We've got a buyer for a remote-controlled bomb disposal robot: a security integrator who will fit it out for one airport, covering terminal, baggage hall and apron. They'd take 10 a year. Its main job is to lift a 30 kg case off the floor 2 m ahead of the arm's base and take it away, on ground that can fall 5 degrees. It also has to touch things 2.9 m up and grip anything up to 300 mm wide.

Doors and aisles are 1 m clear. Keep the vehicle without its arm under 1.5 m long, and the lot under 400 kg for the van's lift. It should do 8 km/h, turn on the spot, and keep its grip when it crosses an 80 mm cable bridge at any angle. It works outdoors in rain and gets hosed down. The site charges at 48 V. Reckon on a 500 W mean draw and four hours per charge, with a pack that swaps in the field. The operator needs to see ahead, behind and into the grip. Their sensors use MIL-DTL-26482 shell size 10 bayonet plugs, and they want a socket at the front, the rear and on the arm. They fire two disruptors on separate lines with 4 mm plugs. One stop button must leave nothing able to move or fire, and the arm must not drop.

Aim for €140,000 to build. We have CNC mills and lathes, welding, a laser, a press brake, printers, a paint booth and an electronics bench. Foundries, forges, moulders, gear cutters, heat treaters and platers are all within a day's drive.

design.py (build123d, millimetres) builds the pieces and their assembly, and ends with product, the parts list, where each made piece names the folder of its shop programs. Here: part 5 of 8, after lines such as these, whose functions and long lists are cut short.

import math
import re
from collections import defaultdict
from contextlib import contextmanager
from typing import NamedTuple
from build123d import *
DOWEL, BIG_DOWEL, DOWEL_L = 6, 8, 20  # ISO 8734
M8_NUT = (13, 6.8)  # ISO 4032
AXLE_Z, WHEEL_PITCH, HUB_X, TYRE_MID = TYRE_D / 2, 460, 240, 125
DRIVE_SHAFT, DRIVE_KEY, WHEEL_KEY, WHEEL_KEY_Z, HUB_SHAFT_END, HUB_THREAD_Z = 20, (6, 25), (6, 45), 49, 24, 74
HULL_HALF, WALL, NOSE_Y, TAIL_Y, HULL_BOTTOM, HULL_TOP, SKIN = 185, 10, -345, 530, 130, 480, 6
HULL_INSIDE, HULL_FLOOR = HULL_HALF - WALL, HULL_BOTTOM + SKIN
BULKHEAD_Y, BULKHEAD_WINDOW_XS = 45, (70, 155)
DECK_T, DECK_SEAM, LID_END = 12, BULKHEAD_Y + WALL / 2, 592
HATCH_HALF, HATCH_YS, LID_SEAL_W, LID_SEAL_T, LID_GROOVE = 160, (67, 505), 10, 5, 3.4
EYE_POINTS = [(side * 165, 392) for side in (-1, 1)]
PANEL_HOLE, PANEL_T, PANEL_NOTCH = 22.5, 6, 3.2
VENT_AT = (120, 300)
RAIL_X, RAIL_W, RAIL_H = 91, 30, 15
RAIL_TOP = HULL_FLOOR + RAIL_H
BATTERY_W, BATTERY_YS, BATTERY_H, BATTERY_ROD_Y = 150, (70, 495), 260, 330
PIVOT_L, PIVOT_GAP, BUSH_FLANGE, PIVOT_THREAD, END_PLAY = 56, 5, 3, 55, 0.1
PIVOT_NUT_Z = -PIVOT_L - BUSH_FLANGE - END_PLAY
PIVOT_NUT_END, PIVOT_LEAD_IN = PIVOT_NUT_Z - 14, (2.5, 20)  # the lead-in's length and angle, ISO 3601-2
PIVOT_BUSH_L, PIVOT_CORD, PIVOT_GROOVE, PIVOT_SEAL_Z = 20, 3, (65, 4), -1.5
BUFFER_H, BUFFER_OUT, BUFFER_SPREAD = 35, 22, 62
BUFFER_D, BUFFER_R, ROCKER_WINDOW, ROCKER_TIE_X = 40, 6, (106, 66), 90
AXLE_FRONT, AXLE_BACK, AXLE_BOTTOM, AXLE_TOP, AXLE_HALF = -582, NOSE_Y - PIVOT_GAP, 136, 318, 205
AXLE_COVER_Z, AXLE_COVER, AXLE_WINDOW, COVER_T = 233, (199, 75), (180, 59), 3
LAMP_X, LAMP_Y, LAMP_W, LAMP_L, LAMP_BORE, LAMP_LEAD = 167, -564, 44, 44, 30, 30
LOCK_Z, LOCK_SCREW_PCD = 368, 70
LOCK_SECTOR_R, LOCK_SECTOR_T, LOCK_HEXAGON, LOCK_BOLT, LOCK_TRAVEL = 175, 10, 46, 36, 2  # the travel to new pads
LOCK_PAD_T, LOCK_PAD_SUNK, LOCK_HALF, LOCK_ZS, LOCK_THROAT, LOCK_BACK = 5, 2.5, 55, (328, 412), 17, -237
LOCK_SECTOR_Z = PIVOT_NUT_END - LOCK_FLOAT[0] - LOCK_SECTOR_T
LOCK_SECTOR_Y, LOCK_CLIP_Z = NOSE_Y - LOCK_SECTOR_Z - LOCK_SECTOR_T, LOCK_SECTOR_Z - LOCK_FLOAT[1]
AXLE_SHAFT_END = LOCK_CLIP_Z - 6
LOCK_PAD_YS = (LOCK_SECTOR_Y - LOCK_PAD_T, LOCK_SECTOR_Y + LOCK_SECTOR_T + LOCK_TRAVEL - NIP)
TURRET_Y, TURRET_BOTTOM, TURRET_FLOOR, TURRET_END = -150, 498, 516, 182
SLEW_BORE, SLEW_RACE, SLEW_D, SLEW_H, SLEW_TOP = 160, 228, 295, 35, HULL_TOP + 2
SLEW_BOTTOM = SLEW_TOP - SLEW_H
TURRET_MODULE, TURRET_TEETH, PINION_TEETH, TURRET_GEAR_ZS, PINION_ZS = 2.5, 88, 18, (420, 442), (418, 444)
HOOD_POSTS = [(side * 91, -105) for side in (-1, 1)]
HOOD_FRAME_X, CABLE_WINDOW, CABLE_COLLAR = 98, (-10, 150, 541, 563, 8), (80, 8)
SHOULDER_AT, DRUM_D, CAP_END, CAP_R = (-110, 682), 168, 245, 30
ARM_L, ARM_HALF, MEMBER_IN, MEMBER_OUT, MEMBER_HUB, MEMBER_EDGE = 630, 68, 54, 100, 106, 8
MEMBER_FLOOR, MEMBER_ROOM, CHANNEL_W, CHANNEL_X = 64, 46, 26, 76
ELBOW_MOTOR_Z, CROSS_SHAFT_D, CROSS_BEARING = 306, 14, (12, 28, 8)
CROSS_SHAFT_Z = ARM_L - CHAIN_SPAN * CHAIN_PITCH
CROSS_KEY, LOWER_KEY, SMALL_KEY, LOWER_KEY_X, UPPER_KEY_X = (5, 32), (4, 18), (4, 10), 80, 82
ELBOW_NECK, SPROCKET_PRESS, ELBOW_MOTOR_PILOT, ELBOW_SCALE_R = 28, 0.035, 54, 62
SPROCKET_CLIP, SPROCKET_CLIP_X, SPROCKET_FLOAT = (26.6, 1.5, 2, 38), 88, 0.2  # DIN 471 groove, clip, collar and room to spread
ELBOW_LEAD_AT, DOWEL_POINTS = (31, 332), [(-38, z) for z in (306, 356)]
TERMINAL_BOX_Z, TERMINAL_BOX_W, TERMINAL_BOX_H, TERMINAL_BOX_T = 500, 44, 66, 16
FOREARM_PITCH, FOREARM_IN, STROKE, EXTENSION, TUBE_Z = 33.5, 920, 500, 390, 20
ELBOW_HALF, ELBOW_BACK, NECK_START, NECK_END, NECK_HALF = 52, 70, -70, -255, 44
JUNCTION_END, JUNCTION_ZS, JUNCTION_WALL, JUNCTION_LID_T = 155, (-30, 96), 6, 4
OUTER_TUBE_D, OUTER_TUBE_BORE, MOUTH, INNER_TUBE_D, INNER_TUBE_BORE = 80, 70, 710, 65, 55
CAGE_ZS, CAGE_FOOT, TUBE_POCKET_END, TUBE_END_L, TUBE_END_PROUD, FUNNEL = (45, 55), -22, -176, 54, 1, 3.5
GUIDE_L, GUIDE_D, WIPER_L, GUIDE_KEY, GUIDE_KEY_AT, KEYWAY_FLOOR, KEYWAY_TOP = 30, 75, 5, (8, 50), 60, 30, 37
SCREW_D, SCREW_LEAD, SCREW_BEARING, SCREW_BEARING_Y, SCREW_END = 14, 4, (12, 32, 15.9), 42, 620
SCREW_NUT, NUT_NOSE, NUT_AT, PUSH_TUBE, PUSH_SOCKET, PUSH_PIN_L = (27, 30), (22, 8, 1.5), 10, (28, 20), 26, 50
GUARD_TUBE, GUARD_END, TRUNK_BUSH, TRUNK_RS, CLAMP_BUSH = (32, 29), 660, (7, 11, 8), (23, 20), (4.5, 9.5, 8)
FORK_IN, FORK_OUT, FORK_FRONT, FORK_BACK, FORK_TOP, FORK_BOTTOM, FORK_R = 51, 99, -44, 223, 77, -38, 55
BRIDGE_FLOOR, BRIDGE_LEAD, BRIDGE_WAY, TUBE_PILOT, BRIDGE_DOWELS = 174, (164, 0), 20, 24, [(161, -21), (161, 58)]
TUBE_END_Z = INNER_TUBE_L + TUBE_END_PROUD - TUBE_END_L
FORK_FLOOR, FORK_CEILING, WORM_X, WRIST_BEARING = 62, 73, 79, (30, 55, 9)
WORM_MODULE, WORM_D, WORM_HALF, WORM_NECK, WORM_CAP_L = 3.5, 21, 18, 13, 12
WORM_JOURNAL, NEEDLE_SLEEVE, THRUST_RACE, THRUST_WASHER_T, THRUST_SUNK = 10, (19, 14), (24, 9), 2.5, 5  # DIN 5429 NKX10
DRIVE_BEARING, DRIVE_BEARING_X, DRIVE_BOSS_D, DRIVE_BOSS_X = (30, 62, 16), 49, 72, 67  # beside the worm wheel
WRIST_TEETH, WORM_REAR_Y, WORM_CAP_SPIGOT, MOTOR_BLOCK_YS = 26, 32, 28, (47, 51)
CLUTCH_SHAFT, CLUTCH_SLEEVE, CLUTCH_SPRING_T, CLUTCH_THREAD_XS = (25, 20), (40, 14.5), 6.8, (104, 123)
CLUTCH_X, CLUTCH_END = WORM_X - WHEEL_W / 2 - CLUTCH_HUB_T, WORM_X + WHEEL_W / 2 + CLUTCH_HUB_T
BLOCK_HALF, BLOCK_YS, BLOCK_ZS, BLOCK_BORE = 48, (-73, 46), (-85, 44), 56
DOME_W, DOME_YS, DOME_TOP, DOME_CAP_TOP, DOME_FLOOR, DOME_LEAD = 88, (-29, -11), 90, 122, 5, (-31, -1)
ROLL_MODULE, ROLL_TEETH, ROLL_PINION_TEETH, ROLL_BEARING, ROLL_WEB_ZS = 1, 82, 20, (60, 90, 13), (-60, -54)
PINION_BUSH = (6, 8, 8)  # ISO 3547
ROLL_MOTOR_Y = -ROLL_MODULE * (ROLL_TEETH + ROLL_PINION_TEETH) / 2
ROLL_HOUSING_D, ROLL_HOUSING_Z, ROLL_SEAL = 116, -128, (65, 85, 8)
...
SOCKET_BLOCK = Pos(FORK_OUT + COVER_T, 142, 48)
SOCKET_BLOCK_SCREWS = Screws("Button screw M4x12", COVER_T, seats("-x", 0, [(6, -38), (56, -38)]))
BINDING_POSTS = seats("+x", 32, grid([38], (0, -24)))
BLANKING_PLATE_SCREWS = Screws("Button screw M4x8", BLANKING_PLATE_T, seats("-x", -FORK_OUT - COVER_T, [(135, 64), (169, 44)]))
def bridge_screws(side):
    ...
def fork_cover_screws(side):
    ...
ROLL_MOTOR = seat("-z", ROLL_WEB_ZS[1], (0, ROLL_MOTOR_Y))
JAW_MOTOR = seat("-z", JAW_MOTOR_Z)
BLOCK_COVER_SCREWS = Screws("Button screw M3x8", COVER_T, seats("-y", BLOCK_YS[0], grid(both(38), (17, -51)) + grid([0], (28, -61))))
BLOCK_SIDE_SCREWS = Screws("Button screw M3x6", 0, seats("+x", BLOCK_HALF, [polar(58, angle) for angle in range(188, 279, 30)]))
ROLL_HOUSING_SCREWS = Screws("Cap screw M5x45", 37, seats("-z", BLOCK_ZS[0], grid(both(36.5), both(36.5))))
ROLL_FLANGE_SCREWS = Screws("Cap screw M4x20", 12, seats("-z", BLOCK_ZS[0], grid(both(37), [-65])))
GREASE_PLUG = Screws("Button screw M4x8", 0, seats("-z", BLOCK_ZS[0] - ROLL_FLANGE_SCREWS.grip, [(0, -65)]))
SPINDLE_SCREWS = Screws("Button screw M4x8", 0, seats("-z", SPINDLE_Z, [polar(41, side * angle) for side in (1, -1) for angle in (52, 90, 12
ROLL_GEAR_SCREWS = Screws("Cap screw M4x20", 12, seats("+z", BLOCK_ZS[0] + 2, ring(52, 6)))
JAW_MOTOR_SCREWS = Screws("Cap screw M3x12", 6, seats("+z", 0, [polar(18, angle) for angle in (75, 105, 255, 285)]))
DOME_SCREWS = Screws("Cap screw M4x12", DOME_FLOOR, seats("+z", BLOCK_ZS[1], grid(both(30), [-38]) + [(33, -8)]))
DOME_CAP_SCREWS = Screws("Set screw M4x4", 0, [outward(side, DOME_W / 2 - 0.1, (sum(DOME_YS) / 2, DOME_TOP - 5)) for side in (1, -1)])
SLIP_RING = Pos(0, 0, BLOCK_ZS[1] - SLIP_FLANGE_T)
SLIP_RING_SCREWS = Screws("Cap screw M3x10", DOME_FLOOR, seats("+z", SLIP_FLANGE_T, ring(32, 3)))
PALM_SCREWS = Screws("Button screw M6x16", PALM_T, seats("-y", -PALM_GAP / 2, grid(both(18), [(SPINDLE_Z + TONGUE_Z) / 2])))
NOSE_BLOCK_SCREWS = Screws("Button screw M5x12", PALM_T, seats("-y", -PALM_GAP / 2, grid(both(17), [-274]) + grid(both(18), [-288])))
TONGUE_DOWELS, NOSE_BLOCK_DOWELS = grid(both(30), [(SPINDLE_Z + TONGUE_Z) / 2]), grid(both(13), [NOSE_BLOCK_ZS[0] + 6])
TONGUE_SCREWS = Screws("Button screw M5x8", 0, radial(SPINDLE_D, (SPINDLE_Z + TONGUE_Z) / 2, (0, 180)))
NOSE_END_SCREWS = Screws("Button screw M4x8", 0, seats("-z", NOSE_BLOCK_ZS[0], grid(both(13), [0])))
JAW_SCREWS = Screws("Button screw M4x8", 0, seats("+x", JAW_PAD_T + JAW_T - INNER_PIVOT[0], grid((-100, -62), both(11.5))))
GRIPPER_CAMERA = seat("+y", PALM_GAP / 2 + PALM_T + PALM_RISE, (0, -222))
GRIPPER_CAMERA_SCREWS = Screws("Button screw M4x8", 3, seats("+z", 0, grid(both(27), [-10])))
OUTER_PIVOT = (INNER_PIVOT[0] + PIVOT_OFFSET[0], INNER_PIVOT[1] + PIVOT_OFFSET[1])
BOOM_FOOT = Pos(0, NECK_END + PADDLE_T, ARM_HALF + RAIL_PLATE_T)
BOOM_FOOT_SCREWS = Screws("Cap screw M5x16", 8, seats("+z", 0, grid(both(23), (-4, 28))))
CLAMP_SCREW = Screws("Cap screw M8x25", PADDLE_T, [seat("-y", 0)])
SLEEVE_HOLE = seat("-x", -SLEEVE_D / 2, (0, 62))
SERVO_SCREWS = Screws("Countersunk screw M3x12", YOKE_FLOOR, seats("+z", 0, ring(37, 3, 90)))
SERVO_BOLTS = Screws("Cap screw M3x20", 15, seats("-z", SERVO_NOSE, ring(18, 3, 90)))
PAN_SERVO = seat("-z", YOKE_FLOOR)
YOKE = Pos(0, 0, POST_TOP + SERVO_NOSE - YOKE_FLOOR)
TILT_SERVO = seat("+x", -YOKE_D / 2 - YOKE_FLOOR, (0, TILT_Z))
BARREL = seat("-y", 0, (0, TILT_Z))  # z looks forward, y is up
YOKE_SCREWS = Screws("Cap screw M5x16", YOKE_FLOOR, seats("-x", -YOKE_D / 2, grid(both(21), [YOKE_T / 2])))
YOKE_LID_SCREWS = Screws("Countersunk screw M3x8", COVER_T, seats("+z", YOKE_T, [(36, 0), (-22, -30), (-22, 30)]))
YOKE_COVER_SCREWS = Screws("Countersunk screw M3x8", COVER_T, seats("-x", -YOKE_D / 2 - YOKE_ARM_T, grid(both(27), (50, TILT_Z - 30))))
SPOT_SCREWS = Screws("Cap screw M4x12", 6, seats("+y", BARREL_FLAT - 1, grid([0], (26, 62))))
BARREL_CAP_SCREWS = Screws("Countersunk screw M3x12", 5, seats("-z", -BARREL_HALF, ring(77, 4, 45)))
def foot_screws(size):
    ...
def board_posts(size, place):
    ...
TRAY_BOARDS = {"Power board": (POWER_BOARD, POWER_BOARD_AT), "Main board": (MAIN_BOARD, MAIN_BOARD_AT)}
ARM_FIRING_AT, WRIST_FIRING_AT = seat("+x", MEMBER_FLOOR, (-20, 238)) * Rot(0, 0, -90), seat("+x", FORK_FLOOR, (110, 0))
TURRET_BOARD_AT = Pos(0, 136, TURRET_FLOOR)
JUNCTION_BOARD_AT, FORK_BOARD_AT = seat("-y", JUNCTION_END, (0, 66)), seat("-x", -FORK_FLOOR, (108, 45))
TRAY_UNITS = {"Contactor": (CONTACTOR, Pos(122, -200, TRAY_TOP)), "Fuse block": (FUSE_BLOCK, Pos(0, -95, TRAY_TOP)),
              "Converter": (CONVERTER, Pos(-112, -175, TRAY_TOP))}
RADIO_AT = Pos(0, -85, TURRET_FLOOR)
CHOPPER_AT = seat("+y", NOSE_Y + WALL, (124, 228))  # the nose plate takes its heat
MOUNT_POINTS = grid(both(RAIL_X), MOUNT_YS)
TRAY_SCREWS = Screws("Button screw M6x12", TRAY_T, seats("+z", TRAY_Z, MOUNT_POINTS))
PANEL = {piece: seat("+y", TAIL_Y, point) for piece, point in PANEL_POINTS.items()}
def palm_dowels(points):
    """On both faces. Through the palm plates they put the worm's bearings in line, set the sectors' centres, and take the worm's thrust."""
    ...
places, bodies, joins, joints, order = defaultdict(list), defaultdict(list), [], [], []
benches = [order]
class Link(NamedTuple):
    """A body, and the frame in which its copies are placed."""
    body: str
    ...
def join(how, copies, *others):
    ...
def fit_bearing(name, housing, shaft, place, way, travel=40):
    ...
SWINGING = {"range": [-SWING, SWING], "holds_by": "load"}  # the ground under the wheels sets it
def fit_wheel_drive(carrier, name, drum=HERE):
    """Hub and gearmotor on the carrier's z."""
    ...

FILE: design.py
def fit_pivot_housing(wall):
    with wall.group(f"pivot housing {len(places['Pivot housing']) + 1}", "-z", 30):
        housing = wall.put("Pivot housing", None)
        for end in (wall, wall.at(seat("-z", -PIVOT_L))):
            join("press", end.put("Pivot bush", "+z"), housing)
            end.put("Pivot seal", "+z", Pos(0, 0, PIVOT_SEAL_Z), travel=10)
    wall.screw(PIVOT_HOUSING_SCREWS, travel=70)


def fit_axle_lock(hull, axle):
    join("press", hull.put("Dowel 6x20", "+y", *seats("+y", NOSE_Y + WALL - 6, LOCK_DOWELS)), ["Nose plate-1"])
    axle.at(AXLE_PIVOT).put("Pivot nut", None, seat("-z", PIVOT_NUT_Z), path=FROM_ABOVE)
    with hull.group("lock caliper", "+y"):
        caliper = hull.put("Lock plate", None)
        join("glue", hull.put("Lock pad", "+y", seat("+y", LOCK_PAD_YS[0], (0, LOCK_Z))), caliper)
        axle.put("Lock sector", "-z", AXLE_PIVOT * Pos(0, 0, LOCK_SECTOR_Z), travel=80)
    hull.screw(LOCK_PLATE_SCREWS)
    join("snap", axle.at(AXLE_PIVOT).put("Sector circlip", None, seat("-z", LOCK_CLIP_Z), path=FROM_ABOVE), ["Axle shaft-1"])


def fit_lock_actuator(hull):
    """It runs until it senses 8 kN. New pads take 2 mm of its 6 mm stroke, and the rest is for their wear."""
    lock = hull.at(LOCK_PLACE)
    bolt = lock.joint("axle lock", kind="slide", range=[0, LOCK_TRAVEL])
    with lock.group("lock actuator", "-z", 30):
        ram = bolt.add("Lock bolt")
        lock.step(lock.add("Lock actuator") + ram, None)
        join("glue", bolt.put("Lock pad", "+z", seat("-z", LOCK_BACK - LOCK_PAD_YS[1])), ram)
    lock.screw(LOCK_SCREWS, path=[[0, 80, 0], [0, 0, 160]])

def fit_running_gear(hull):
    wheels = []
    for k, arm in enumerate(STOP_ARMS, 1):
        stop = hull.at(arm * Pos(BUFFER_OUT, 0, -M8_NUT[1]))
        with stop.group(f"bump stop {k}", "-z", 70):
            stop.put("Bump stop", None)
            stop.put("Nut M8", "+z", travel=70)
    for pivot in [AXLE_PIVOT] + ROCKER_PIVOTS:
        fit_pivot_housing(hull.at(pivot))
    axle = hull.joint("axle swing", AXLE_PIVOT, body="front axle", **SWINGING)
    with axle.group("front axle", "-y"):
        back = axle.put("Axle back", None)
        skins = join("weld", axle.put("Axle bottom", "-y") + axle.put("Axle top", "-y"), back)
        frame = join("weld", axle.put("Axle frame", "-y"), skins)
        join("weld", axle.put("Left axle end", "+x") + axle.put("Right axle end", "-x"), back, skins, frame)
        join("weld", axle.put("Lamp housing", "+z", *LAMP_PLACES), skins[1:])
        for side in (1, -1):
            hole = Pos(side * LAMP_X, LAMP_Y + LAMP_LEAD, AXLE_TOP - SKIN)
            join("press", axle.put("Grommet", None, hole, path=[[0, 0, -70], [-side * 40, 0, 0], [0, -100, 0]]), skins[1:])
        window = [[0, -120, 0], [0, 0, AXLE_COVER_Z - AXLE_Z], [0, -230, 0]]
        shaft = axle.put("Axle shaft", None, AXLE_PIVOT, path=window)
        axle.screw(PIVOT_SHAFT_SCREWS.at(AXLE_PIVOT), path=window)
        join("press", axle.put("Dowel 8x20", None, *[AXLE_PIVOT * place * Pos(0, 0, -DOWEL_L) for place in AXLE_DOWELS], path=window),
             shaft, back)
        for hub, side in zip(FRONT_HUBS, ("left", "right")):
            wheels.append(fit_wheel_drive(axle.at(hub), f"front {side} wheel"))
    fit_axle_lock(hull, axle)
    for pivot, side in zip(ROCKER_PIVOTS, ("left", "right")):
        rocker = hull.at(pivot).joint(f"{side} rocker", **SWINGING)
        with rocker.group(f"{side} rocker", "+z"):
            rocker.put("Rocker", None)
            rocker.put("Pivot shaft", "+z", travel=130)
            rocker.screw(PIVOT_SHAFT_SCREWS)
            for end in (-1, 1):
                trunk_ties[side, end] = tie(rocker, (bodies[rocker.body][0], "+z"), PIVOT_GAP + WALL, (end * ROCKER_TIE_X, 0), "+x")
            rocker.put("Rocker cover", "+z")
            for hub, where in zip(ROCKER_HUBS, ("middle", "rear")):
                wheels.append(fit_wheel_drive(rocker.at(hub), f"{where} {side} wheel", ROCKER_DRUM))
        rocker.put("Pivot nut", "-z", seat("-z", PIVOT_NUT_Z), travel=20)
    return axle, wheels


def fit_socket(wall):
    socket = wall.put("Accessory socket", "+z", travel=20)
    wall.screw(SOCKET_SCREWS)
    return socket


def fit_hull_fittings(hull):
    hull.put("Nose bracket", "-y", *BRACKETS)
    hull.screw(BRACKET_SCREWS.at(*BRACKETS), BLANKING_SCREWS)
    hull.put("Eye bolt", "-y", *[place * Rot(0, 0, 20) for place in seats("-y", NOSE_Y, EYE_POINTS)])
    for place in CAMERA_PLACES:
        hull.at(place).put("Driving camera", "+z")
        hull.screw(CAMERA_SCREWS.at(place))
    for place in NOSE_SOCKETS + [TAIL_SOCKET]:
        fit_socket(hull.at(place))


def close_hull(hull, axle, wheels):
    axle.put("Head lamp", "-y", *LAMP_PLACES)
    axle.screw(LAMP_SCREWS.at(*LAMP_PLACES))
    axle.put("Axle gasket", "-y")
    axle.put("Axle cover", "-y")
    axle.screw(AXLE_COVER_SCREWS)
    for rocker in map(Link, ("left rocker", "right rocker"), ROCKER_PIVOTS):
        rocker.put("Rocker lid", "+z")
        rocker.screw(ROCKER_COVER_SCREWS)
    for side, name in ((1, "Left"), (-1, "Right")):
        hull.put(f"{name} service gasket", (side, 0, 0), travel=20)
        hull.put(f"{name} service cover", (side, 0, 0), travel=20)
        hull.screw(service_screws(side))
    top = hull.at(Pos(0, 0, HULL_TOP))
    with top.group("battery lid", "+z"):
        lid = top.put("Battery lid", None)
        join("glue", top.put("Lid gasket", "-z", Pos(0, 0, LID_GROOVE - LID_SEAL_T)), lid)
        top.put("Breather", "+z", Pos(*VENT_AT, SKIN))
    hull.screw(LID_SCREWS, LID_BOLTS)
    for wheel in wheels:
        with wheel.group(wheel.body + " with tyre", "+z", 140):
            rim = wheel.put("Rim", None)
            x, y, z = wheel.point(0, 0, TYRE_MID)
            join("press", Link(wheel.body, seat("+x", x, (y, z))).put("Tyre", "+z", travel=170), rim)  # all treads point forward
        wheel.screw(WHEEL_BOLTS)


def fit_turret(hull):
    drive = hull.at(TURRET_MOTOR)
    pinion = drive.joint("turret pinion")
    with drive.group("turret drive", "+z", 300):
        shelf = drive.put("Motor shelf", None)
        shaft = pinion.add("Turret gearmotor shaft")
        drive.step(drive.add("Turret gearmotor") + shaft, "-z", 70)
        drive.screw(TURRET_MOTOR_SCREWS)
        join("press", pinion.put("Key 6x25", "+x", key_place(DRIVE_SHAFT, DRIVE_KEY[0], 46)), shaft)
        pinion.put("Turret pinion", "+z")
        pinion.screw(PINION_SCREW)
        join("glue", hull.put("Encoder head", "+z", TURRET_SENSOR), shelf)  # screwed in to its air gap, and set with thread lock
    hull.put("Shelf shim", "+z", travel=110)
    hull.screw(SHELF_SCREWS, travel=60)
    for point, side in zip(DECK_DOWELS, ("Right hull side-1", "Hull side-1")):
        join("press", hull.put("Dowel 6x20", "+z", seat("+z", HULL_TOP - 12, point)), [side])
    deck = hull.at(TURRET)
    turret = deck.joint("turret", range=[-200, 200])
    with hull.group("deck with turret", "+z"):
        hull.put("Turret deck", None)
        fit_bearing("Slewing bearing", deck, turret, Pos(0, 0, SLEW_BOTTOM), "-z")
        deck.screw(SLEW_SCREWS)
        hub = turret.put("Turret hub", "+z", Pos(0, 0, SLEW_TOP))
        join("press", turret.put("Turret seal", "+z", Pos(0, 0, HULL_TOP + DECK_T)), hub)
        gear = turret.put("Turret gear", "-z", Pos(0, 0, SLEW_BOTTOM))
        join("glue", turret.put("Encoder ring", "-z", seat("-z", TURRET_GEAR_ZS[0])), gear)
        with turret.group("turret body", "+z"):
            floor = turret.put("Turret floor", None)
            join("press", turret.put("Dowel 8x20", "+z", *seats("+z", TURRET_FLOOR - DOWEL_L / 2, CHEEK_DOWELS)), floor)
            for side, name in ((1, "Left"), (-1, "Right")):
                with turret.group(f"{name.lower()} cheek", "+z"):
                    turret.put(f"{name} turret cheek", None)
                    turret.put(f"{name} cheek cover", (-side, 0, 0))
                    turret.screw(cheek_cover_screws(side))
            join("glue", turret.put("Encoder head", "-x", SHOULDER_SENSOR),
                 ["Left cheek cover-1"])  # screwed in to its air gap, and set with thread lock
            turret.put("Turret rib", "+z")
            turret.put("Hood frame", "+y", HERE, Pos(-2 * HOOD_FRAME_X - WALL, 0, 0), travel=370)
            turret.screw(CHEEK_SCREWS, RIB_SCREWS, HOOD_FRAME_SCREWS)
        turret.screw(TURRET_BOLTS)
    hull.screw(LUG_BOLT.at(*LUGS), BRACKET_BOLT.at(*BRACKETS))
    turret.put("Turret front plate", "-y")
    turret.screw(LIP_SCREWS, SLOPE_SCREWS)
    turret.put("Radio", "+z", RADIO_AT)
    turret.screw(foot_screws(RADIO).at(RADIO_AT))
    turret.put("Hood post", "+z", *seats("+z", TURRET_FLOOR, HOOD_POSTS))
    turret.put("Antenna", "+z", *ANTENNAS)
    turret.screw(ANTENNA_SCREWS.at(*ANTENNAS))
    return turret


def fit_shoulder_drives(turret, arm):
    for side, name in ((1, "left"), (-1, "right")):
        drum, output = turret.at(drum_axis(side)), arm.at(outward(side))
        rotor = drum.joint(f"{name} shoulder rotor")
        output.put("Shoulder shim", "+z", travel=90)
        reducer_input = rotor.add("Shoulder reducer input")
        drum.step(drum.add("Shoulder reducer case") + output.add("Shoulder reducer output") + reducer_input, "+z", 90)
        drum.screw(SHOULDER_CASE_SCREWS)
        output.screw(SHOULDER_BOLTS)
        stator = drum.add("Shoulder motor stator")
        drum.step(stator + rotor.add("Shoulder motor rotor"), "+z")
        drum.screw(SHOULDER_MOTOR_SCREWS)
        join("press", drum.put("Shoulder cable sleeve", "+z", travel=120), stator)


def close_turret(turret):
    for side in (1, -1):
        drum = turret.at(drum_axis(side))
        drum.put("Drum cap", "+z")
        drum.screw(DRUM_CAP_SCREWS)
    turret.put("Corner plate", "-y", *CORNER_PLATES)
    turret.put("Turret hood", "+y", travel=330)
    turret.screw(*map(CORNER_SCREWS.at, CORNER_PLATES), HOOD_SCREWS, HOOD_TOP_SCREWS)


def fit_forearm(forearm):
    """Elbow housing and telescope, on the bench. The coiled trunk goes on while it is open, and both tubes slide over it."""
    tube = forearm.at(TUBE_AXIS)
    slide = tube.joint("telescope", kind="slide", body="inner tube", range=[-EXTENSION, STROKE - EXTENSION])
    inner = slide.at(Pos(0, 0, CAGE_ZS[1] + EXTENSION))
    screw = tube.joint("lead screw")
    housing = forearm.put("Elbow housing", None)
    join("glue", forearm.put("Encoder head", "+x", ELBOW_SENSOR), housing)  # screwed in to its air gap, and set with thread lock
    cage = tube.put("Cage plate", "+y", travel=100)
    forearm.screw(CAGE_SCREWS, travel=90)
    join("press", tube.put("Trunk bush", None, Pos(0, -TRUNK_RS[0], CAGE_ZS[0]), path=[tube.way((0, 0, -20)), tube.way((0, 100, 0))]), cage)
    join("glue", tube.put("Guard tube", "+z", travel=220), cage)
    _, inner_ring = fit_bearing("Screw bearing", tube, screw, seat("-z", -SCREW_BEARING_Y), "-z")
    with inner.group("ball screw", "+z", 760):
        join("press", screw.add("Lead screw"), inner_ring)
        inner.step(bodies[screw.body][-1:] + inner.add("Lead screw nut", Pos(0, 0, NUT_AT)), None)
        inner.put("Push tube", "+z", travel=150)
        end = inner.put("Tube end", "+z")
        join("press", inner.put("Dowel 8x50", "+x", PUSH_PIN * Pos(0, 0, -(INNER_TUBE_BORE + PUSH_PIN_L) / 2)), end)
    behind = seat("-z", -SCREW_BEARING_Y - SCREW_BEARING[2])
    screw.put("Screw lock nut", "-z", behind)
    tube.put("Bearing spacer", "-z", behind)
    output = Link(screw.body, forearm.frame).add("Telescope gearmotor output", TELESCOPE_MOTOR)
    forearm.step(forearm.add("Telescope gearmotor", TELESCOPE_MOTOR) + output, "+y")
    forearm.screw(TELESCOPE_MOTOR_SCREWS.at(TELESCOPE_MOTOR))
    forearm.put("Junction box", "+y", travel=110)
    forearm.screw(JUNCTION_SCREWS)
    sockets = [fit_socket(forearm.at(place)) for place in JUNCTION_SOCKETS]
    join("press", sockets[0], forearm.put("Socket cap", "-y", JUNCTION_SOCKETS[0]))  # a bayonet
    join("press", inner.put("Trunk bush", "+z", Pos(0, -TRUNK_RS[1], TUBE_END_Z + TUBE_END_L - TRUNK_BUSH[2])), end)
    fork = Link(slide.body, forearm.frame * Pos(0, -FOREARM_IN - EXTENSION, TUBE_Z))
    wire_telescope(forearm, fork)
    with inner.group("inner tube", "+z", 700):
        pipe = inner.put("Inner tube", None)
        join("glue", inner.put("Rear guide ring", "-z"), pipe)
        inner.put("Guide key", "+x")
        stop_ring = Pos(0, 0, MOUTH - WIPER_L - 2 * GUIDE_L - STROKE - CAGE_ZS[1])  # meets the front bush at full stroke
        join("glue", inner.put("Rear guide ring", "+z", stop_ring, travel=600), pipe)
    inner.screw(TUBE_END_SCREWS)
    outer = join("glue", tube.put("Outer tube", "+z", travel=1100), housing)  # retaining compound of medium strength
    forearm.screw(OUTER_TUBE_SCREWS)
    join("glue", tube.put("Front guide bush", "+z", Pos(0, 0, MOUTH - WIPER_L - GUIDE_L), travel=480), outer)
    join("press", tube.put("Wiper", "+z", Pos(0, 0, MOUTH - WIPER_L), travel=450), outer)
    return fork


def fit_arm(turret):
    arm = turret.at(Pos(0, *SHOULDER_AT)).joint("shoulder", seat("+x", 0), body="lower arm", range=[-95, 125])
    flex = 90 + FOREARM_PITCH
    forearm = arm.joint("elbow", ELBOW_AXIS, body="forearm", range=[-65 - flex, 155 - flex]).at(Pos(0, 0, ARM_L) * Rot(FOREARM_PITCH, 0, 0))
    cross = arm.joint("cross shaft", CROSS_AXIS)
    with arm.group("arm", "+z", 200):
        block = arm.put("Cross block", None)
        arm.step(arm.add("Elbow gearmotor") + cross.add("Elbow gearmotor output", CROSS_AXIS), "-z", 80)
        arm.screw(ELBOW_MOTOR_SCREWS)  # tightened once the cross shaft runs in both its bearings
        on_shaft = cross.at(CROSS_AXIS)
        with on_shaft.group("cross shaft", "+z", 150):
            shaft = on_shaft.put("Cross shaft", None)
            join("press", on_shaft.put("Key 5x32", "+x", key_place(CROSS_SHAFT_D, CROSS_KEY[0], 0)), shaft)
        for side in SIDES:
            member = arm.at(side)
            join("press", member.put("Dowel 6x20", "+x", *seats("+x", MEMBER_IN - 10, DOWEL_POINTS)), block)
            with member.group(f"side member {len(places['Side member']) + 1}", "+x"):
                member.put("Side member", None)
                member.put("Channel cover", "-x")
                member.screw(CHANNEL_SCREWS)
            member.screw(CROSS_BLOCK_SCREWS)
        join("glue", arm.put("Encoder ring", "+x", outward(1, MEMBER_HUB)), ["Side member-1"])
        join("glue", arm.put("Elbow encoder ring", "-x", seat("-x", MEMBER_IN, (0, ARM_L)), travel=20), ["Side member-1"])
        with forearm.group("forearm", "+z", 250):
            fork = fit_forearm(forearm)
        for k, (side, name) in enumerate(((1, "left"), (-1, "right"))):
            elbow, output = arm.at(outward(side, 0, (0, ARM_L))), forearm.at(outward(side))
            upper, lower = elbow.joint(f"{name} elbow input"), cross.at(outward(side, 0, (0, CROSS_SHAFT_Z)))
            reducer_input = upper.add("Elbow reducer input")
            elbow.step(elbow.add("Elbow reducer case") + output.add("Elbow reducer output") + reducer_input, "+z", 80)
            free = [place for place in ELBOW_CASE_SCREWS.places if side > 0 or place not in LOOP_TRAY_SCREWS.places]
            elbow.screw(ELBOW_CASE_SCREWS._replace(places=free))
            output.screw(ELBOW_BOLTS)
            outer, inner = fit_bearing("Cross shaft bearing", Link(arm.body, lower.frame), cross,
                                       Pos(0, 0, MEMBER_FLOOR - CROSS_BEARING[2]), "+z", 60)
            join("press", outer, [f"Side member-{k + 1}"])
            join("press", inner, shaft)
            for link, size, middle, on, key in ((lower, CROSS_BEARING[0], LOWER_KEY_X, shaft, "Key 4x18"),
                                                (upper, ELBOW_NECK, UPPER_KEY_X, reducer_input, "Key 4x10")):
                place = key_place(size, SMALL_KEY[0], middle)
                join("press", link.put(key, None, place, path=[link.way((5, 0, 0)), link.way((0, 0, 40))]), on)
            join("press", lower.put("Lower sprocket", "+z"), shaft)
            upper.put("Upper sprocket", "+z")
            join("snap", upper.put("Sprocket circlip", "+z", Pos(0, 0, SPROCKET_CLIP_X)), reducer_input)
            Link(arm.body, lower.frame * Rot(0, 0, 90 - 90 * side)).put("Elbow chain", None, in_place="threaded")
            arm.at(SIDES[k] * TENSIONER).put("Chain tensioner", "+z")
            arm.screw(TENSIONER_SCREW.at(SIDES[k] * TENSIONER))
        elbow.put("Loop tray", "+z")
        elbow.screw(LOOP_TRAY_SCREWS)
        join("press", forearm.at(outward(-1)).put("Elbow cable sleeve", "+z", travel=90), ["Elbow housing-1"])
        tube = arm.put("Drive tube", "-z", travel=280)
        arm.screw(DRIVE_TUBE_SCREWS, travel=60)
        join("glue", arm.put("Drive tube cap", "-z"), tube)
    return arm, forearm, fork


def close_arm(arm, forearm):
    with arm.group("left arm cover", "+x"):
        join("glue", arm.put("Left arm cover", None), arm.put("Elbow cap", "+x", ELBOW_AXIS))
        box = arm.at(TERMINAL_BOX)
        box.put("Terminal box", "+z")
        box.screw(TERMINAL_BOX_SCREWS)
        box.put("Firing socket", "+z", *seats("+z", TERMINAL_BOX_T, TERMINAL_POINTS))
    right = arm.at(SIDES[1])
    with right.group("right arm cover", "+x"):
        join("glue", right.put("Right arm cover", None), right.put("Elbow cap", "+x", ELBOW_AXIS))
    arm.screw(ARM_COVER_SCREWS.at(*SIDES), ELBOW_COVER_SCREWS.at(*SIDES))
    forearm.put("Accessory rail", "+z")
    forearm.screw(RAIL_SCREWS)


loops = []


def fit_pin(link, piece, axis, grip):
    pin = link.at(axis).put(piece, "+z", Pos(0, 0, grip / 2), travel=50)
    join("snap", link.at(axis).put("Pin clip", "+y", Pos(0, 0, -grip / 2 - 0.95) * Rot(0, 0, -90), travel=12), pin)


def fit_worm_bearing(housing, worm, place, carrier, way, travel=40):
    sleeve = join("glue", housing.add("Worm bearing", place), carrier)  # retaining compound
    housing.step(sleeve + worm.add("Worm bearing washer", place * Pos(0, 0, -THRUST_RACE[1])), way, travel)


def fit_fingers(palm):
    """Sectors, links and fingers, laid on the rear palm plate."""
    pivots, swing = [], Rot(0, 0, JAW_ANGLE - 90)
    for side, name in zip(SIDES, ("left", "right")):
        inner, outer = (side * seat("-y", 0, point) for point in (INNER_PIVOT, OUTER_PIVOT))
        knuckle = Pos(*polar(LINK_L, JAW_ANGLE - 90), 0)
        driven = dict(name="jaws", range=[-JAW_ANGLE, JAW_OPEN - JAW_ANGLE]) if name == "left" else dict(name="right inner link")
        crank = palm.joint(place=inner, body=f"{name} inner link", **driven)
        guide = palm.joint(f"{name} outer link", outer)
        finger = crank.joint(f"{name} finger", inner * knuckle)
        loops.append({"between": [guide.body, finger.body], "at": palm.at(outer * knuckle).point(0, 0, 0),
                      "axis": palm.at(outer).way("+z")})
        forward = HERE if name == "left" else Rot(0, 180, 0)  # all pin heads face the front
        with palm.group(f"{name} finger", (1 if name == "left" else -1, 0, 0), 40):
            link = crank.put("Inner link", None, inner * swing)
            crank.at(inner * swing).step(crank.add(f"{name.capitalize()} sector gear", inner * Rot(0, 0, SECTOR_SHIFTS[name])), "-x")
            join("press", crank.put("Dowel 8x26", "-y", inner * swing * Pos(SECTOR_DOWEL, 0, -13)), link)
            finger.at(inner * swing).step(finger.add("Finger", inner * knuckle), "+x")
            finger.screw(JAW_SCREWS.at(inner * knuckle))
            join("glue", finger.at(inner * knuckle).put("Jaw pad", "-x", Pos(-INNER_PIVOT[0], 0, 0)), bodies[finger.body][:1])
            fit_pin(crank, "Link pin", inner * knuckle * forward, PALM_GAP - 0.4)
            guide.at(outer * swing).put("Outer link", "+y")
            fit_pin(guide, "Link pin", outer * knuckle * forward, PALM_GAP - 0.4)
        pivots += [inner * forward, outer * forward]
    return pivots


def fit_palm(palm, worm, spindle):
    palm.put("Cable gland", "-z", seat("-z", SPINDLE_Z, (0, CAMERA_WAY_Y)), travel=30)
    fit_worm_bearing(palm, worm, Pos(0, 0, TONGUE_Z), spindle, "-z")
    worm.put("Gripper worm", "-z", Pos(0, 0, INNER_PIVOT[1]), travel=70)
    with palm.group("palm block", "-z"):
        nose = palm.put("Palm block", None)
        fit_worm_bearing(palm, worm, seat("-z", NOSE_BLOCK_ZS[1] - THRUST_SUNK), nose, "+z")
    palm.screw(TONGUE_SCREWS, NOSE_END_SCREWS)
    for points, carrier in ((TONGUE_DOWELS, spindle), (NOSE_BLOCK_DOWELS, nose)):
        for place in palm_dowels(points):
            join("press", palm.at(place).put("Dowel 6x12", "+z", Pos(0, 0, PALM_DOWEL_PROUD - PALM_DOWEL_L), travel=20), carrier)
    palm.put("Rear palm plate", "+y", SIDES[1])
    palm.screw(PALM_SCREWS.at(SIDES[1]), NOSE_BLOCK_SCREWS.at(SIDES[1]))
    pivots = fit_fingers(palm)
    palm.put("Front palm plate", "-y")
    palm.screw(PALM_SCREWS, NOSE_BLOCK_SCREWS, SPINDLE_SCREWS)
    for pivot in pivots:
        fit_pin(palm, "Palm pin", pivot, PALM_GAP + 2 * (PALM_T + PALM_RISE))
    palm.put("Gripper camera", "+y", GRIPPER_CAMERA)
    palm.screw(GRIPPER_CAMERA_SCREWS.at(GRIPPER_CAMERA))

def fit_gripper(block):
    roll = block.joint("gripper roll", body="palm")
    pinion = block.joint("roll pinion", Pos(0, ROLL_MOTOR_Y, 0))
    worm = roll.joint("gripper worm")
    shell = block.put("Gripper block", None)
    for side, piece in ((1, "Drive trunnion"), (-1, "Cable trunnion")):
        block.at(outward(side)).put(piece, "+z")
        block.screw(TRUNNION_SCREWS.at(outward(side)))
    join("press", block.put("Dowel 6x20", "+x", *[outward(1) * place * Pos(0, 0, -DOWEL_L) for place in TRUNNION_DOWELS]),
         shell, ["Drive trunnion-1"])
    join("glue", block.put("Wrist encoder ring", "-x", outward(-1, BLOCK_HALF)), shell)
    output = pinion.add("Roll gearmotor output", ROLL_MOTOR)
    block.step(block.add("Roll gearmotor", ROLL_MOTOR) + output, "+z", 120)
    block.screw(SMALL_MOTOR_SCREWS.at(ROLL_MOTOR))
    join("glue", pinion.put("Roll pinion", "-z", Pos(0, ROLL_MOTOR_Y, BLOCK_ZS[0] + 1)), output)  # retaining compound on its flats
    with block.group("roll unit", "-z", 150):
        housing = block.put("Roll housing", None)
        fit_bearing("Roll bearing", block, roll, Pos(0, 0, BLOCK_ZS[0] - ROLL_BEARING[2]), "+z")
        join("press", block.put("Roll seal", "-z", Pos(0, 0, ROLL_HOUSING_Z)), housing)
        join("press", block.put("Pinion bush", "+z", Pos(0, ROLL_MOTOR_Y, BLOCK_ZS[0] - PINION_BUSH[2])), housing)
        spindle = roll.put("Roll spindle", "-z")
        roll.put("Roll gear", "+z", Pos(0, 0, BLOCK_ZS[0]))
        roll.screw(ROLL_GEAR_SCREWS)
        motor = roll.add("Jaw gearmotor", JAW_MOTOR)
        roll.step(motor + worm.add("Jaw gearmotor output", JAW_MOTOR), "+z", 90)
        roll.screw(JAW_MOTOR_SCREWS.at(JAW_MOTOR))
        fit_palm(roll, worm, spindle)
        wire_palm(roll)
        driver = join("glue", roll.put("Slip ring driver", "+z", Pos(0, 0, JAW_MOTOR_Z + JAW_MOTOR_L)), motor)
        # The wires come up through the driver, and are soldered to the rotor above it, in the open.
        rotor = join("glue", roll.add("Slip ring rotor", SLIP_RING * Pos(0, 0, -SLIP_ROTOR_L)), driver)  # silicone takes up the run-out
        block.step(block.add("Slip ring stator", SLIP_RING) + rotor, "+z", 45)
    block.screw(ROLL_HOUSING_SCREWS, ROLL_FLANGE_SCREWS, GREASE_PLUG, BLOCK_SIDE_SCREWS)
    dome = block.put("Dome", "+z")
    join("press", block.put("Strain relief bush", "+z", Pos(*DOME_LEAD, BLOCK_ZS[1])), dome)
    block.screw(DOME_SCREWS, SLIP_RING_SCREWS.at(SLIP_RING))
    return roll


def fit_wrist(fork):
    block = fork.joint("wrist", seat("+x", 0), body="gripper block",
                       range=[FOREARM_PITCH - 200, FOREARM_PITCH + 20]).at(Rot(-FOREARM_PITCH, 0, 0))
    worm = fork.joint("wrist worm", WRIST_WORM)
    bridge = fork.put("Fork bridge", "-y")
    fork.screw(TUBE_END_BOLTS.at(BRIDGE_SEAT))
    for side, piece, bearing, x in ((1, "Drive cheek", "Wrist drive bearing", DRIVE_BEARING_X), (-1, "Cable cheek", "Wrist bearing", FORK_IN)):
        join("press", fork.put("Dowel 6x20", (side, 0, 0), *[outward(side, FORK_IN - DOWEL_L / 2, at) for at in BRIDGE_DOWELS]), bridge)
        with fork.group(piece.lower(), (side, 0, 0)):
            cheek = fork.put(piece, None)
            outer, inner = fit_bearing(bearing, fork, block, outward(side, x), (-side, 0, 0))
            join("press", outer, cheek)
            join("press", inner, [piece.replace("cheek", "trunnion-1")])
        fork.screw(bridge_screws(side))
        if side > 0:
            with block.group("gripper", "-x"):
                palm = fit_gripper(block)
    join("glue", fork.put("Encoder head", "-x", WRIST_SENSOR), cheek)  # screwed in to its air gap, and set with thread lock
    fit_worm_bearing(fork, worm, WRIST_WORM * Pos(0, 0, WORM_REAR_Y), ["Drive cheek-1"], "-y", 110)
    clutch = block.at(outward(1))
    clutch.put("Clutch cone", "+z", Pos(0, 0, CLUTCH_X))
    wheel = Link(block.body, fork.frame)  # one body with the block until the clutch slips
    wheel.put("Wrist worm wheel", "+x", outward(1, WORM_X) * Rot(0, 0, 90))
    clutch.put("Clutch cone", "+z", seat("-z", CLUTCH_END))
    clutch.put("Clutch sleeve", "+z", Pos(0, 0, CLUTCH_END))
    worm.put("Wrist worm", "-y", WRIST_WORM, travel=140, lead=math.pi * WORM_MODULE, at=fork.at(WRIST_WORM).point(0, 0, 0))
    with fork.group("wrist motor", "+x", 60, aside={"Wrist worm-1": fork.way((0, -2 * math.pi * WORM_MODULE, 0))}):
        fork.put("Motor block", None)
        fork.step(fork.add("Wrist gearmotor", WRIST_MOTOR) + worm.add("Wrist gearmotor output", WRIST_MOTOR), "+y")
        fork.screw(WRIST_MOTOR_SCREWS)
    with fork.group("worm cap", "-y"):
        cap = fork.put("Worm cap", None, WORM_CAP)
        fit_worm_bearing(fork, worm, WORM_CAP * Pos(0, 0, -WORM_CAP_L), cap, "+y")
    fork.screw(WORM_CAP_SCREWS.at(WORM_CAP), MOTOR_BLOCK_SCREWS, CHEEK_TOP_SCREWS)  # the block is tightened once the worm has centred it
    return block, palm


def close_wrist(fork, block):
    with fork.group("drive cheek cover", "+x"):
        cover = fork.put("Drive cheek cover", None)
        join("press", fork.put("Clutch seal", "+x", outward(1, FORK_OUT)), cover)
        sockets = fork.at(SOCKET_BLOCK)
        sockets.put("Socket block", "+x")
        sockets.screw(SOCKET_BLOCK_SCREWS)
        front = sockets.at(seat("-y", 0, (16, 0)))
        join("press", fit_socket(front), front.put("Socket cap", "+z"))  # a bayonet
        for piece, place in zip(("Red binding post", "Black binding post"), BINDING_POSTS):
            sockets.put(piece, "+x", place)
    fork.put("Cable cheek cover", "-x")
    fork.put("Blanking plate", "-x")
    fork.screw(fork_cover_screws(1), fork_cover_screws(-1), BLANKING_PLATE_SCREWS)
    springs = block.at(outward(1, 2 * WORM_X - CLUTCH_X + CLUTCH_SLEEVE[1]))
    springs.put("Clutch disc springs", "+z")
    springs.put("Clutch nut", "+z", Pos(0, 0, CLUTCH_SPRING_T))
    fork.put("Bridge cover", "+z", travel=130)
    fork.screw(BRIDGE_COVER_SCREWS)
    block.put("Block cover", "-y")
    block.put("Dome cap", "+z", travel=12)
    block.screw(BLOCK_COVER_SCREWS, DOME_CAP_SCREWS)


def fit_servo(carrier, output, place, output_place):
    carrier.at(place).step(carrier.add("Camera servo", place) + output.add("Camera servo output", output_place), "-z")
    carrier.screw(SERVO_SCREWS.at(place))


def fit_camera(forearm):
    foot = forearm.at(BOOM_FOOT)
    clamp = seat("+y", 0)
    boom = foot.at(Pos(0, 0, BOOM_PIVOT_Z)).joint("boom", clamp, range=list(both(CLAMP_SWING, -BOOM_LEAN)),
                                                  holds_by=["Boom foot-1", "Boom sleeve-1"]).at(Rot(0, BOOM_LEAN, 0))
    top = boom.at(Pos(0, 0, BOOM_L) * Rot(0, 0, HEAD_TWIST))
    post = top.joint("head clamp", clamp, body="pan post", range=list(both(CLAMP_SWING, -HEAD_LEAN)),
                     holds_by=["Boom sleeve-2", "Pan post-1"]).at(Rot(0, HEAD_LEAN, 0))
    yoke = post.joint("camera pan", body="yoke", range=[-180, 180]).at(YOKE * Rot(0, 0, PAN))
    tilted = Pos(0, 0, TILT_Z) * Rot(TILT, 0, 0) * Pos(0, 0, -TILT_Z)
    head = yoke.joint("camera tilt", TILT_SERVO, body="camera head", range=list(both(90, -TILT))).at(tilted)
    foot.put("Boom foot", "+z")
    foot.screw(BOOM_FOOT_SCREWS)
    with boom.group("boom", "+y", 12):
        tube = boom.put("Boom tube", None)
        for end, screw in ((boom, "Set screw M4x4"), (top.at(Rot(0, 180, 0)), "Cap screw M4x12")):
            sleeve = join("glue", end.put("Boom sleeve", "-z"), tube)
            end.screw(Screws(screw, screw_size(screw)[1] - (SLEEVE_D - BOOM_D) / 2, [SLEEVE_HOLE]))  # its tip bears on the tube
            join("press", end.put("Dowel 6x20", "-y", seat("+y", -8, (0, CLAMP_PIN_R))), sleeve)
    boom.put("Wedge lock washer", "-y", seat("-y", -PADDLE_T), travel=10)
    boom.screw(CLAMP_SCREW._replace(grip=PADDLE_T + LOCK_WASHER[2]))
    with post.group("camera head", "-y", 40):
        yoke.put("Yoke base", None)
        fit_servo(yoke, post, PAN_SERVO, YOKE * PAN_SERVO)
        post.put("Pan post", "-z")
        post.screw(SERVO_BOLTS.at(YOKE * PAN_SERVO))
        yoke.put("Yoke arm", "-x")
        yoke.screw(YOKE_SCREWS)
        fit_servo(yoke, head, TILT_SERVO, TILT_SERVO)
        barrel = head.at(BARREL)
        shell = barrel.put("Camera barrel", "+x")
        head.screw(SERVO_BOLTS.at(TILT_SERVO))
        pod = barrel.put("Lamp pod", "+y")
        barrel.screw(SPOT_SCREWS)
        join("glue", barrel.put("Spot lamp", "+z", *seats("+z", SPOT_ZS[1], grid(both(SPOT_X), [SPOT_Y]))), pod)
        with barrel.group("zoom camera", "-z", 150):
            join("glue", barrel.put("Barrel cap", None), barrel.put("Zoom camera", "+z", Pos(0, 0, -BARREL_HALF)))
        barrel.screw(BARREL_CAP_SCREWS)
        join("glue", barrel.put("Camera window", "+z", Pos(0, 0, BARREL_HALF - 10)), shell)
        yoke.put("Yoke lid", "+x", travel=100)
        yoke.put("Yoke cover", "-x")
        yoke.screw(YOKE_LID_SCREWS, YOKE_COVER_SCREWS)
    top.put("Clamp lever", "-y", seat("-y", -PADDLE_T) * Rot(0, 0, -115))
    return boom, post, yoke, barrel


def fit_board(carrier, piece, size, place):
    carrier = carrier.at(place)
    carrier.put("Board spacer", "+z", *board_posts(size, HERE), travel=10)
    carrier.put(piece, "+z", Pos(0, 0, BOARD_LIFT), travel=40)
    carrier.screw(Screws("Button screw M3x6", BOARD_T, board_posts(size, Pos(0, 0, BOARD_LIFT))))


def fit_hull_electrics(hull):
    hull.put("Brake chopper", "+y", CHOPPER_AT)
    hull.screw(foot_screws(CHOPPER).at(CHOPPER_AT))
    hull.put("Tray mount", "+z", *seats("+z", RAIL_TOP, MOUNT_POINTS))
    with hull.group("electronics tray", None, path=[[0, 0, 40], [0, 14, 0], [0, 0, 290]]):
        hull.put("Electronics tray", None)
        for piece, (size, place) in TRAY_BOARDS.items():
            fit_board(hull, piece, size, place)
        for piece, (size, place) in TRAY_UNITS.items():
            hull.put(piece, "+z", place)
            hull.screw(foot_screws(size).at(place))
    hull.screw(TRAY_SCREWS)
    for piece, place in PANEL.items():
        hull.put(piece, "+y", place)
        hull.put("Panel nut", "-y", place * seat("-z", -PANEL_T))


def fit_arm_electrics(turret, arm, fork):
    fit_board(turret, "Turret board", TURRET_BOARD, TURRET_BOARD_AT)
    fit_board(fork, "Arm board", ARM_BOARD, FORK_BOARD_AT)
    fit_board(arm, "Firing board", FIRING_BOARD, ARM_FIRING_AT)
    fit_board(fork, "Firing board", FIRING_BOARD, WRIST_FIRING_AT)


def close_junction_box(forearm):
    with forearm.group("junction lid", "+y"):
        forearm.put("Junction lid", None)
        fit_board(forearm, "Junction board", JUNCTION_BOARD, JUNCTION_BOARD_AT)
    forearm.screw(JUNCTION_LID_SCREWS)


def fit_battery(hull):
    rods = grid(both(RAIL_X), [BATTERY_ROD_Y])
    hull.put("Battery rod", "+z", *seats("+z", HULL_FLOOR + 1 + BATTERY_ROD_L, rods))
    hull.put("Battery", "+z", travel=360)
    hull.put("Battery clamp bar", "+z", Pos(0, BATTERY_ROD_Y, BATTERY_TOP))
    hull.put("Wedge lock washer", "+z", *seats("+z", BATTERY_TOP + CLAMP_BAR_T, rods))
    hull.put("Wing nut", "+z", *seats("+z", BATTERY_TOP + CLAMP_BAR_T + LOCK_WASHER[2], rods))


# ======== Wiring
# 48 V: battery with its own fuse and cut-off, isolator, 30 A fuse, contactor, power board; it returns on PGND.
# The controller keeps the drives' intake to 23 A in all, 9 A for a wheel and 18 A for the arm; its software is left out
# 12 V: 5 A fuse, converter, main board; it returns on GND, which meets PGND only in the converter.
# The radio and the head lamps have their own fuses on the main board. The boards in turret, junction box and fork fuse each branch.
# The stop button lies in the lead of the contactor's coil and of the arming supply: the drives' brakes close, and nothing can be fired.
# The brake chopper lies behind the contactor and needs no supply. If contactor or battery cut off at 10 km/h, it takes the
# 1.4 kJ of travel that the wheel motors give back, and holds the bus at 56 V.
# Each motor has its driver built in, and takes its supply and the CAN bus. AUX is the switched supply of the hull's sockets only.
# The bus, each camera's balanced video and the arming supply are twisted as pairs before a trunk is laid up.
# No firing line lies in a trunk or crosses a joint. Each pair of terminals has its own firing board beside it, in the same closed
# metal room, with its own plug and screened pair. There the line floats, is filtered, and stays shorted until its relay fires it:
# that takes the key and the order to arm, which charge the board through the floating arming pair, and then the order to fire.


def pair(name):
    return f"{name}_P", f"{name}_N"


def fused(nets, fuse):
    """The same pins behind a fuse."""
    return tuple(f"{net}_{fuse}" if net[0] == "+" else net for net in nets)


BUS, HEAVY = ("CANH", "CANL"), ("PGND", "+48V")  # an XT plug has its minus first
MOTOR, SENSOR, PORT = ("+48V", "PGND", *BUS), ("+12V", "GND", *BUS), ("AUX", "GND", *BUS)
NOSE_VIDEO, TAIL_VIDEO, GRIP_VIDEO, BOOM_VIDEO = map(pair, ("NOSE", "TAIL", "GRIP", "BOOM"))
ARMING, FIRE = map(pair, ("ARMING", "FIRE"))
COLOURS = {"+48V": "red", "PGND": "black", "+12V": "orange", "AUX": "orange", "GND": "blue", "CANH": "yellow", "CANL": "green",
           **dict(zip(NOSE_VIDEO + TAIL_VIDEO + GRIP_VIDEO + BOOM_VIDEO, ("white", "grey", "white", "brown") * 2)),
           **dict(zip(ARMING + FIRE, ("violet", "violet", "pink", "pink")))}
SIGNAL_WIRE, FIRING_WIRE = "AWG26 flex", "AWG24 flex"
FROM_ABOVE = (0, 60, 0), (0, 0, 330)
FREE_LENGTHS = {  # from each end or hold to the next
    "Front left wheel": [130, 315, 145],
    "Front right wheel": [130, 315, 165],
    "Middle left wheel": [100, 385, 105],
    "Rear left wheel": [100, 400, 80],
    "Middle right wheel": [100, 385, 165, 150],
    "Rear right wheel": [100, 400, 160, 145],
    "Head lamps": [200, 105, 200, 105, 320, 160, 320],
    "Battery leads": [255, 210, 100, 285, 195],
    "Charging lead": [210, 180],
    "Drive supply": [290, 105, 125],
    "Brake chopper": [140, 135],
    "Converter feed": [165],
    "Logic supply": [100],
    "Board link": [95, 80],
    "Axle lock": [175],
    "Contactor coil": [125, 185],
    "Nose": [145, 225, 295, 95, 205, 125, 105, 120],
    "Tail": [120, 135, 155, 210, 185, 125, 100, 105, 150, 135, 160],
    "Telescope trunk": [90, 165, 95, 40, 2020, 13, 80, 80, 115],
    "Jaw motor": [85],
    "Palm": [100, 14, 117, 39],
    "Turret encoder": [80, 215],
    "Turret motor": [140],
    "Turret trunk": [150, 440, 90, 110, 125, 150, 70, 65],
    "Radio": [145, 165],
    "Left antenna": [355],
    "Right antenna": [355],
    "Left shoulder motor": [90, 265],
    "Right shoulder motor": [90, 265],
    "Shoulder encoder": [100, 270],
    "Elbow motor": [115, 350, 430, 175, 105, 115],
    "Arm terminals": [25, 145, 45, 70, 70],
    "Elbow trunk": [105, 350, 430, 178, 135, 120, 305, 280, 85, 115, 90, 135, 80],
    "Telescope motor": [75],
    "Junction socket 1": [105],
    "Junction socket 2": [105],
    "Elbow encoder": [210],
    "Drive cheek": [100, 120, 75, 85, 75, 125, 65],
    "Wrist terminals": [28, 75, 85, 85],
    "Wrist encoder": [80, 80],
    "Wrist trunk": [70, 325, 136, 21, 80, 105],
    "Boom": [360, 68, 315],
    "Yoke": [135],
    "Zoom camera": [115],
    "Spot lamps": [155, 75, 75],
}
harnesses, trunk_ties = [], {}


def plug(board, ref):
    """The crimped contacts go into their housing once the wires are threaded."""
    return {"board": board, "ref": ref, "fitted_in_place": True, "keyed": "numbered sleeve and length of its branch"}


def lead(link, copy, at, out, by="lead", **more):
    row = "+y" if out[1] == "x" else "+x"
    return {"on": copy, "by": by, "at": link.point(*at), "out": link.way(out), "row": link.way(row), **more}


def tie(link, way, level, point, along, *way_in, height=TIE_HEIGHT):
    """Sticks a mount on a face, and gives the hold of its cable tie."""
    carrier, way = way
    place = Plane(seat(way, level, point).position, x_dir=WAYS[along], z_dir=WAYS[way]).location
    path = [link.at(place).way((0, 0, 8)), *map(link.way, way_in)]
    mount = join("glue", link.put("Tie mount", None, place, path=path), [carrier])
    return {"tie": mount[0], "at": link.at(place).point(0, 0, height), "along": link.way(along)}


def stuck(link, copy, at, along, by="glue"):
    return {"by": by, "on": copy, "at": link.point(*at), "along": link.way(along)}


def clamped(link, bush, at):
    return {"by": bush, "at": link.point(*at[:2], at[2] + CLAMP_BUSH[2] / 2), "along": link.way("+z")}


def stripped(link, at, along):
    """Where a cable's jacket ends."""
    return {"by": "strip", "body": link.body, "at": link.point(*at), "along": link.way(along)}


def panel_lead(hull, piece, **more):
    return lead(hull.at(PANEL[piece]), f"{piece}-1", (0, 0, -WALL - 40), "-z", "ferrule", **more)


def through(link, *points):
    return [link.point(*point) for point in points]


def strands(start, end, nets, size=SIGNAL_WIRE, amps=0.1, pins=(1, 1), fuse=None, on_board=False):
    """A wire for each net, from those pins on. The first two take the size and the amps; `fuse` names the one that feeds them."""
    wires = []
    for k, (net, name) in enumerate(zip(nets, fused(nets, fuse) if fuse else nets)):
        gauge, load = (size, amps) if k < 2 else (SIGNAL_WIRE, 0.1)
        wires.append([name + f">{net}" * (on_board and name != net), f"{start}.{pins[0] + k}", f"{end}.{pins[1] + k}",
                      f"{gauge} {COLOURS[net]}", load])
    return wires


def lay(name, ends, holds, runs, wires=(), cables=(), cover="twisted", after=None):
    """The harness is laid after the copy named, or else after the last step so far."""
    lengths, measured = iter(FREE_LENGTHS.get(name, [])), []
    for run in runs:
        via = [item for stop in run[:-1] for item in ([stop, next(lengths, 0)] if isinstance(stop, str) else [stop])] + run[-1:]
        measured.append({"via": via, "cover": cover} if wires and cover else via)
    harnesses.append({"name": name, "after": after or benches[-1][-1]["put"][0], "ends": ends, "holds": holds, "runs": measured,
                      "wires": list(wires), "cables": list(cables)})


def junction_tie(forearm, side):
    return tie(forearm, ("Junction box-1", "-x" if side > 0 else "+x"), side * (NECK_HALF - 5), (JUNCTION_END - 30, 8), "+z", (0, 60, 0))


def into_pivot(link, side, lane=0, end=PIVOT_NUT_END):
    return through(link, *[(side * x, lane, z) for x, z in ((62, 36), (36, 42), (10, 24), (6, -25), (5, end + 2))])


def wire_wheel(name, motor, socket, holds, run):
    lay(f"{name} wheel", {"motor": motor, "power": plug("Power board-1", f"J{socket}")}, holds, [["motor", *run, "power"]],
        strands("power", "motor", MOTOR, "AWG16 PTFE", 9, fuse=f"F{socket - 1}"))


def wire_running_gear(hull, axle):
    for side, pivot, name, first, socket in ((1, ROCKER_PIVOTS[0], "left", 3, 8), (-1, ROCKER_PIVOTS[1], "right", 5, 6)):
        rocker = Link(f"{name} rocker", pivot)
        for k, (end, where) in enumerate(((-1, "Middle"), (1, "Rear"))):
            x, z = side * (120 - 20 * k), 235 + 20 * k
            holds = {"rocker": trunk_ties[name, end], "sill": tie(hull, ("Bulkhead-1", "+z"), 195, (x, DECK_SEAM), "+y", *FROM_ABOVE)}
            run = ["rocker", *into_pivot(rocker, end), [side * (100 - 12 * k), 203 + 6 * k, 212], [x, 120, 205], "sill"]
            if side < 0:
                holds["across"] = tie(hull, ("Bulkhead-1", "-y"), BULKHEAD_Y, (10, z), "+x")
                run += [[x + 15, 22, 215], [-45, 32, z], "across"]
            motor = lead(rocker, f"Wheel gearmotor-{first + k}", (end * 185, 0, 28), "+x" if end < 0 else "-x")
            wire_wheel(f"{where} {name}", motor, socket + k, holds, run)
    pivot, tray, back = axle.at(AXLE_PIVOT), (("Electronics tray-1", "+z"), TRAY_TOP), (("Axle back-1", "-y"), AXLE_BACK - WALL)
    ends, lamp_holds, runs, wires = {"main": plug("Main board-1", "J6")}, {"tray": tie(hull, *tray, (-16, -195), "+y", *FROM_ABOVE)}, [], []
    for k, (side, name) in enumerate(((1, "left"), (-1, "right"))):
        holds = {"axle": tie(axle, *back, (side * 115, AXLE_Z), "+x"), "tray": tie(hull, *tray, (16 - 16 * k, -195), "+y", *FROM_ABOVE)}
        motor = lead(axle, f"Wheel gearmotor-{k + 1}", (side * 211, 45 - WHEEL_PITCH, AXLE_Z), "+y")
        wire_wheel(f"Front {name}", motor, 2 + k, holds,
                   [[side * 195, -378, AXLE_Z], "axle", *into_pivot(pivot, side, 0, AXLE_SHAFT_END), "tray", [40, -160, 225]])
        x, y = side * LAMP_X, LAMP_Y + LAMP_LEAD
        ends[f"lamp{k}"] = lead(axle.at(LAMP_PLACES[side > 0]), f"Head lamp-{2 - k}", (0, 0, -14), "-z", "solder")
        lamp_holds[name] = tie(axle, *back, (side * 100, AXLE_Z + 35), "+x")
        lamp_holds[f"top{k}"] = tie(axle, ("Axle top-1", "-z"), AXLE_TOP - SKIN, (side * 150, -400), "+y", (0, -60, 0),
                                    (-side * 100, 0, -50), (0, -160, 0))
        runs.append([f"lamp{k}", [x, y, 326], [x, y, 300], f"top{k}", [side * 140, -372, 270], name])
        wires += [[net, f"main.{2 * k + pin}", f"lamp{k}.{pin}", f"AWG22 PTFE {colour}", 0.4]
                  for pin, net, colour in ((1, "+12V_LAMPS", "orange"), (2, "LAMPS", "brown"))]
    runs += [["left", *into_pivot(pivot, 1, 9, AXLE_SHAFT_END), "tray", [-40, -150, 215], "main"],
             ["right", *into_pivot(pivot, -1, 9, AXLE_SHAFT_END), "tray"]]
    lay("Head lamps", ends, lamp_holds, runs, wires)
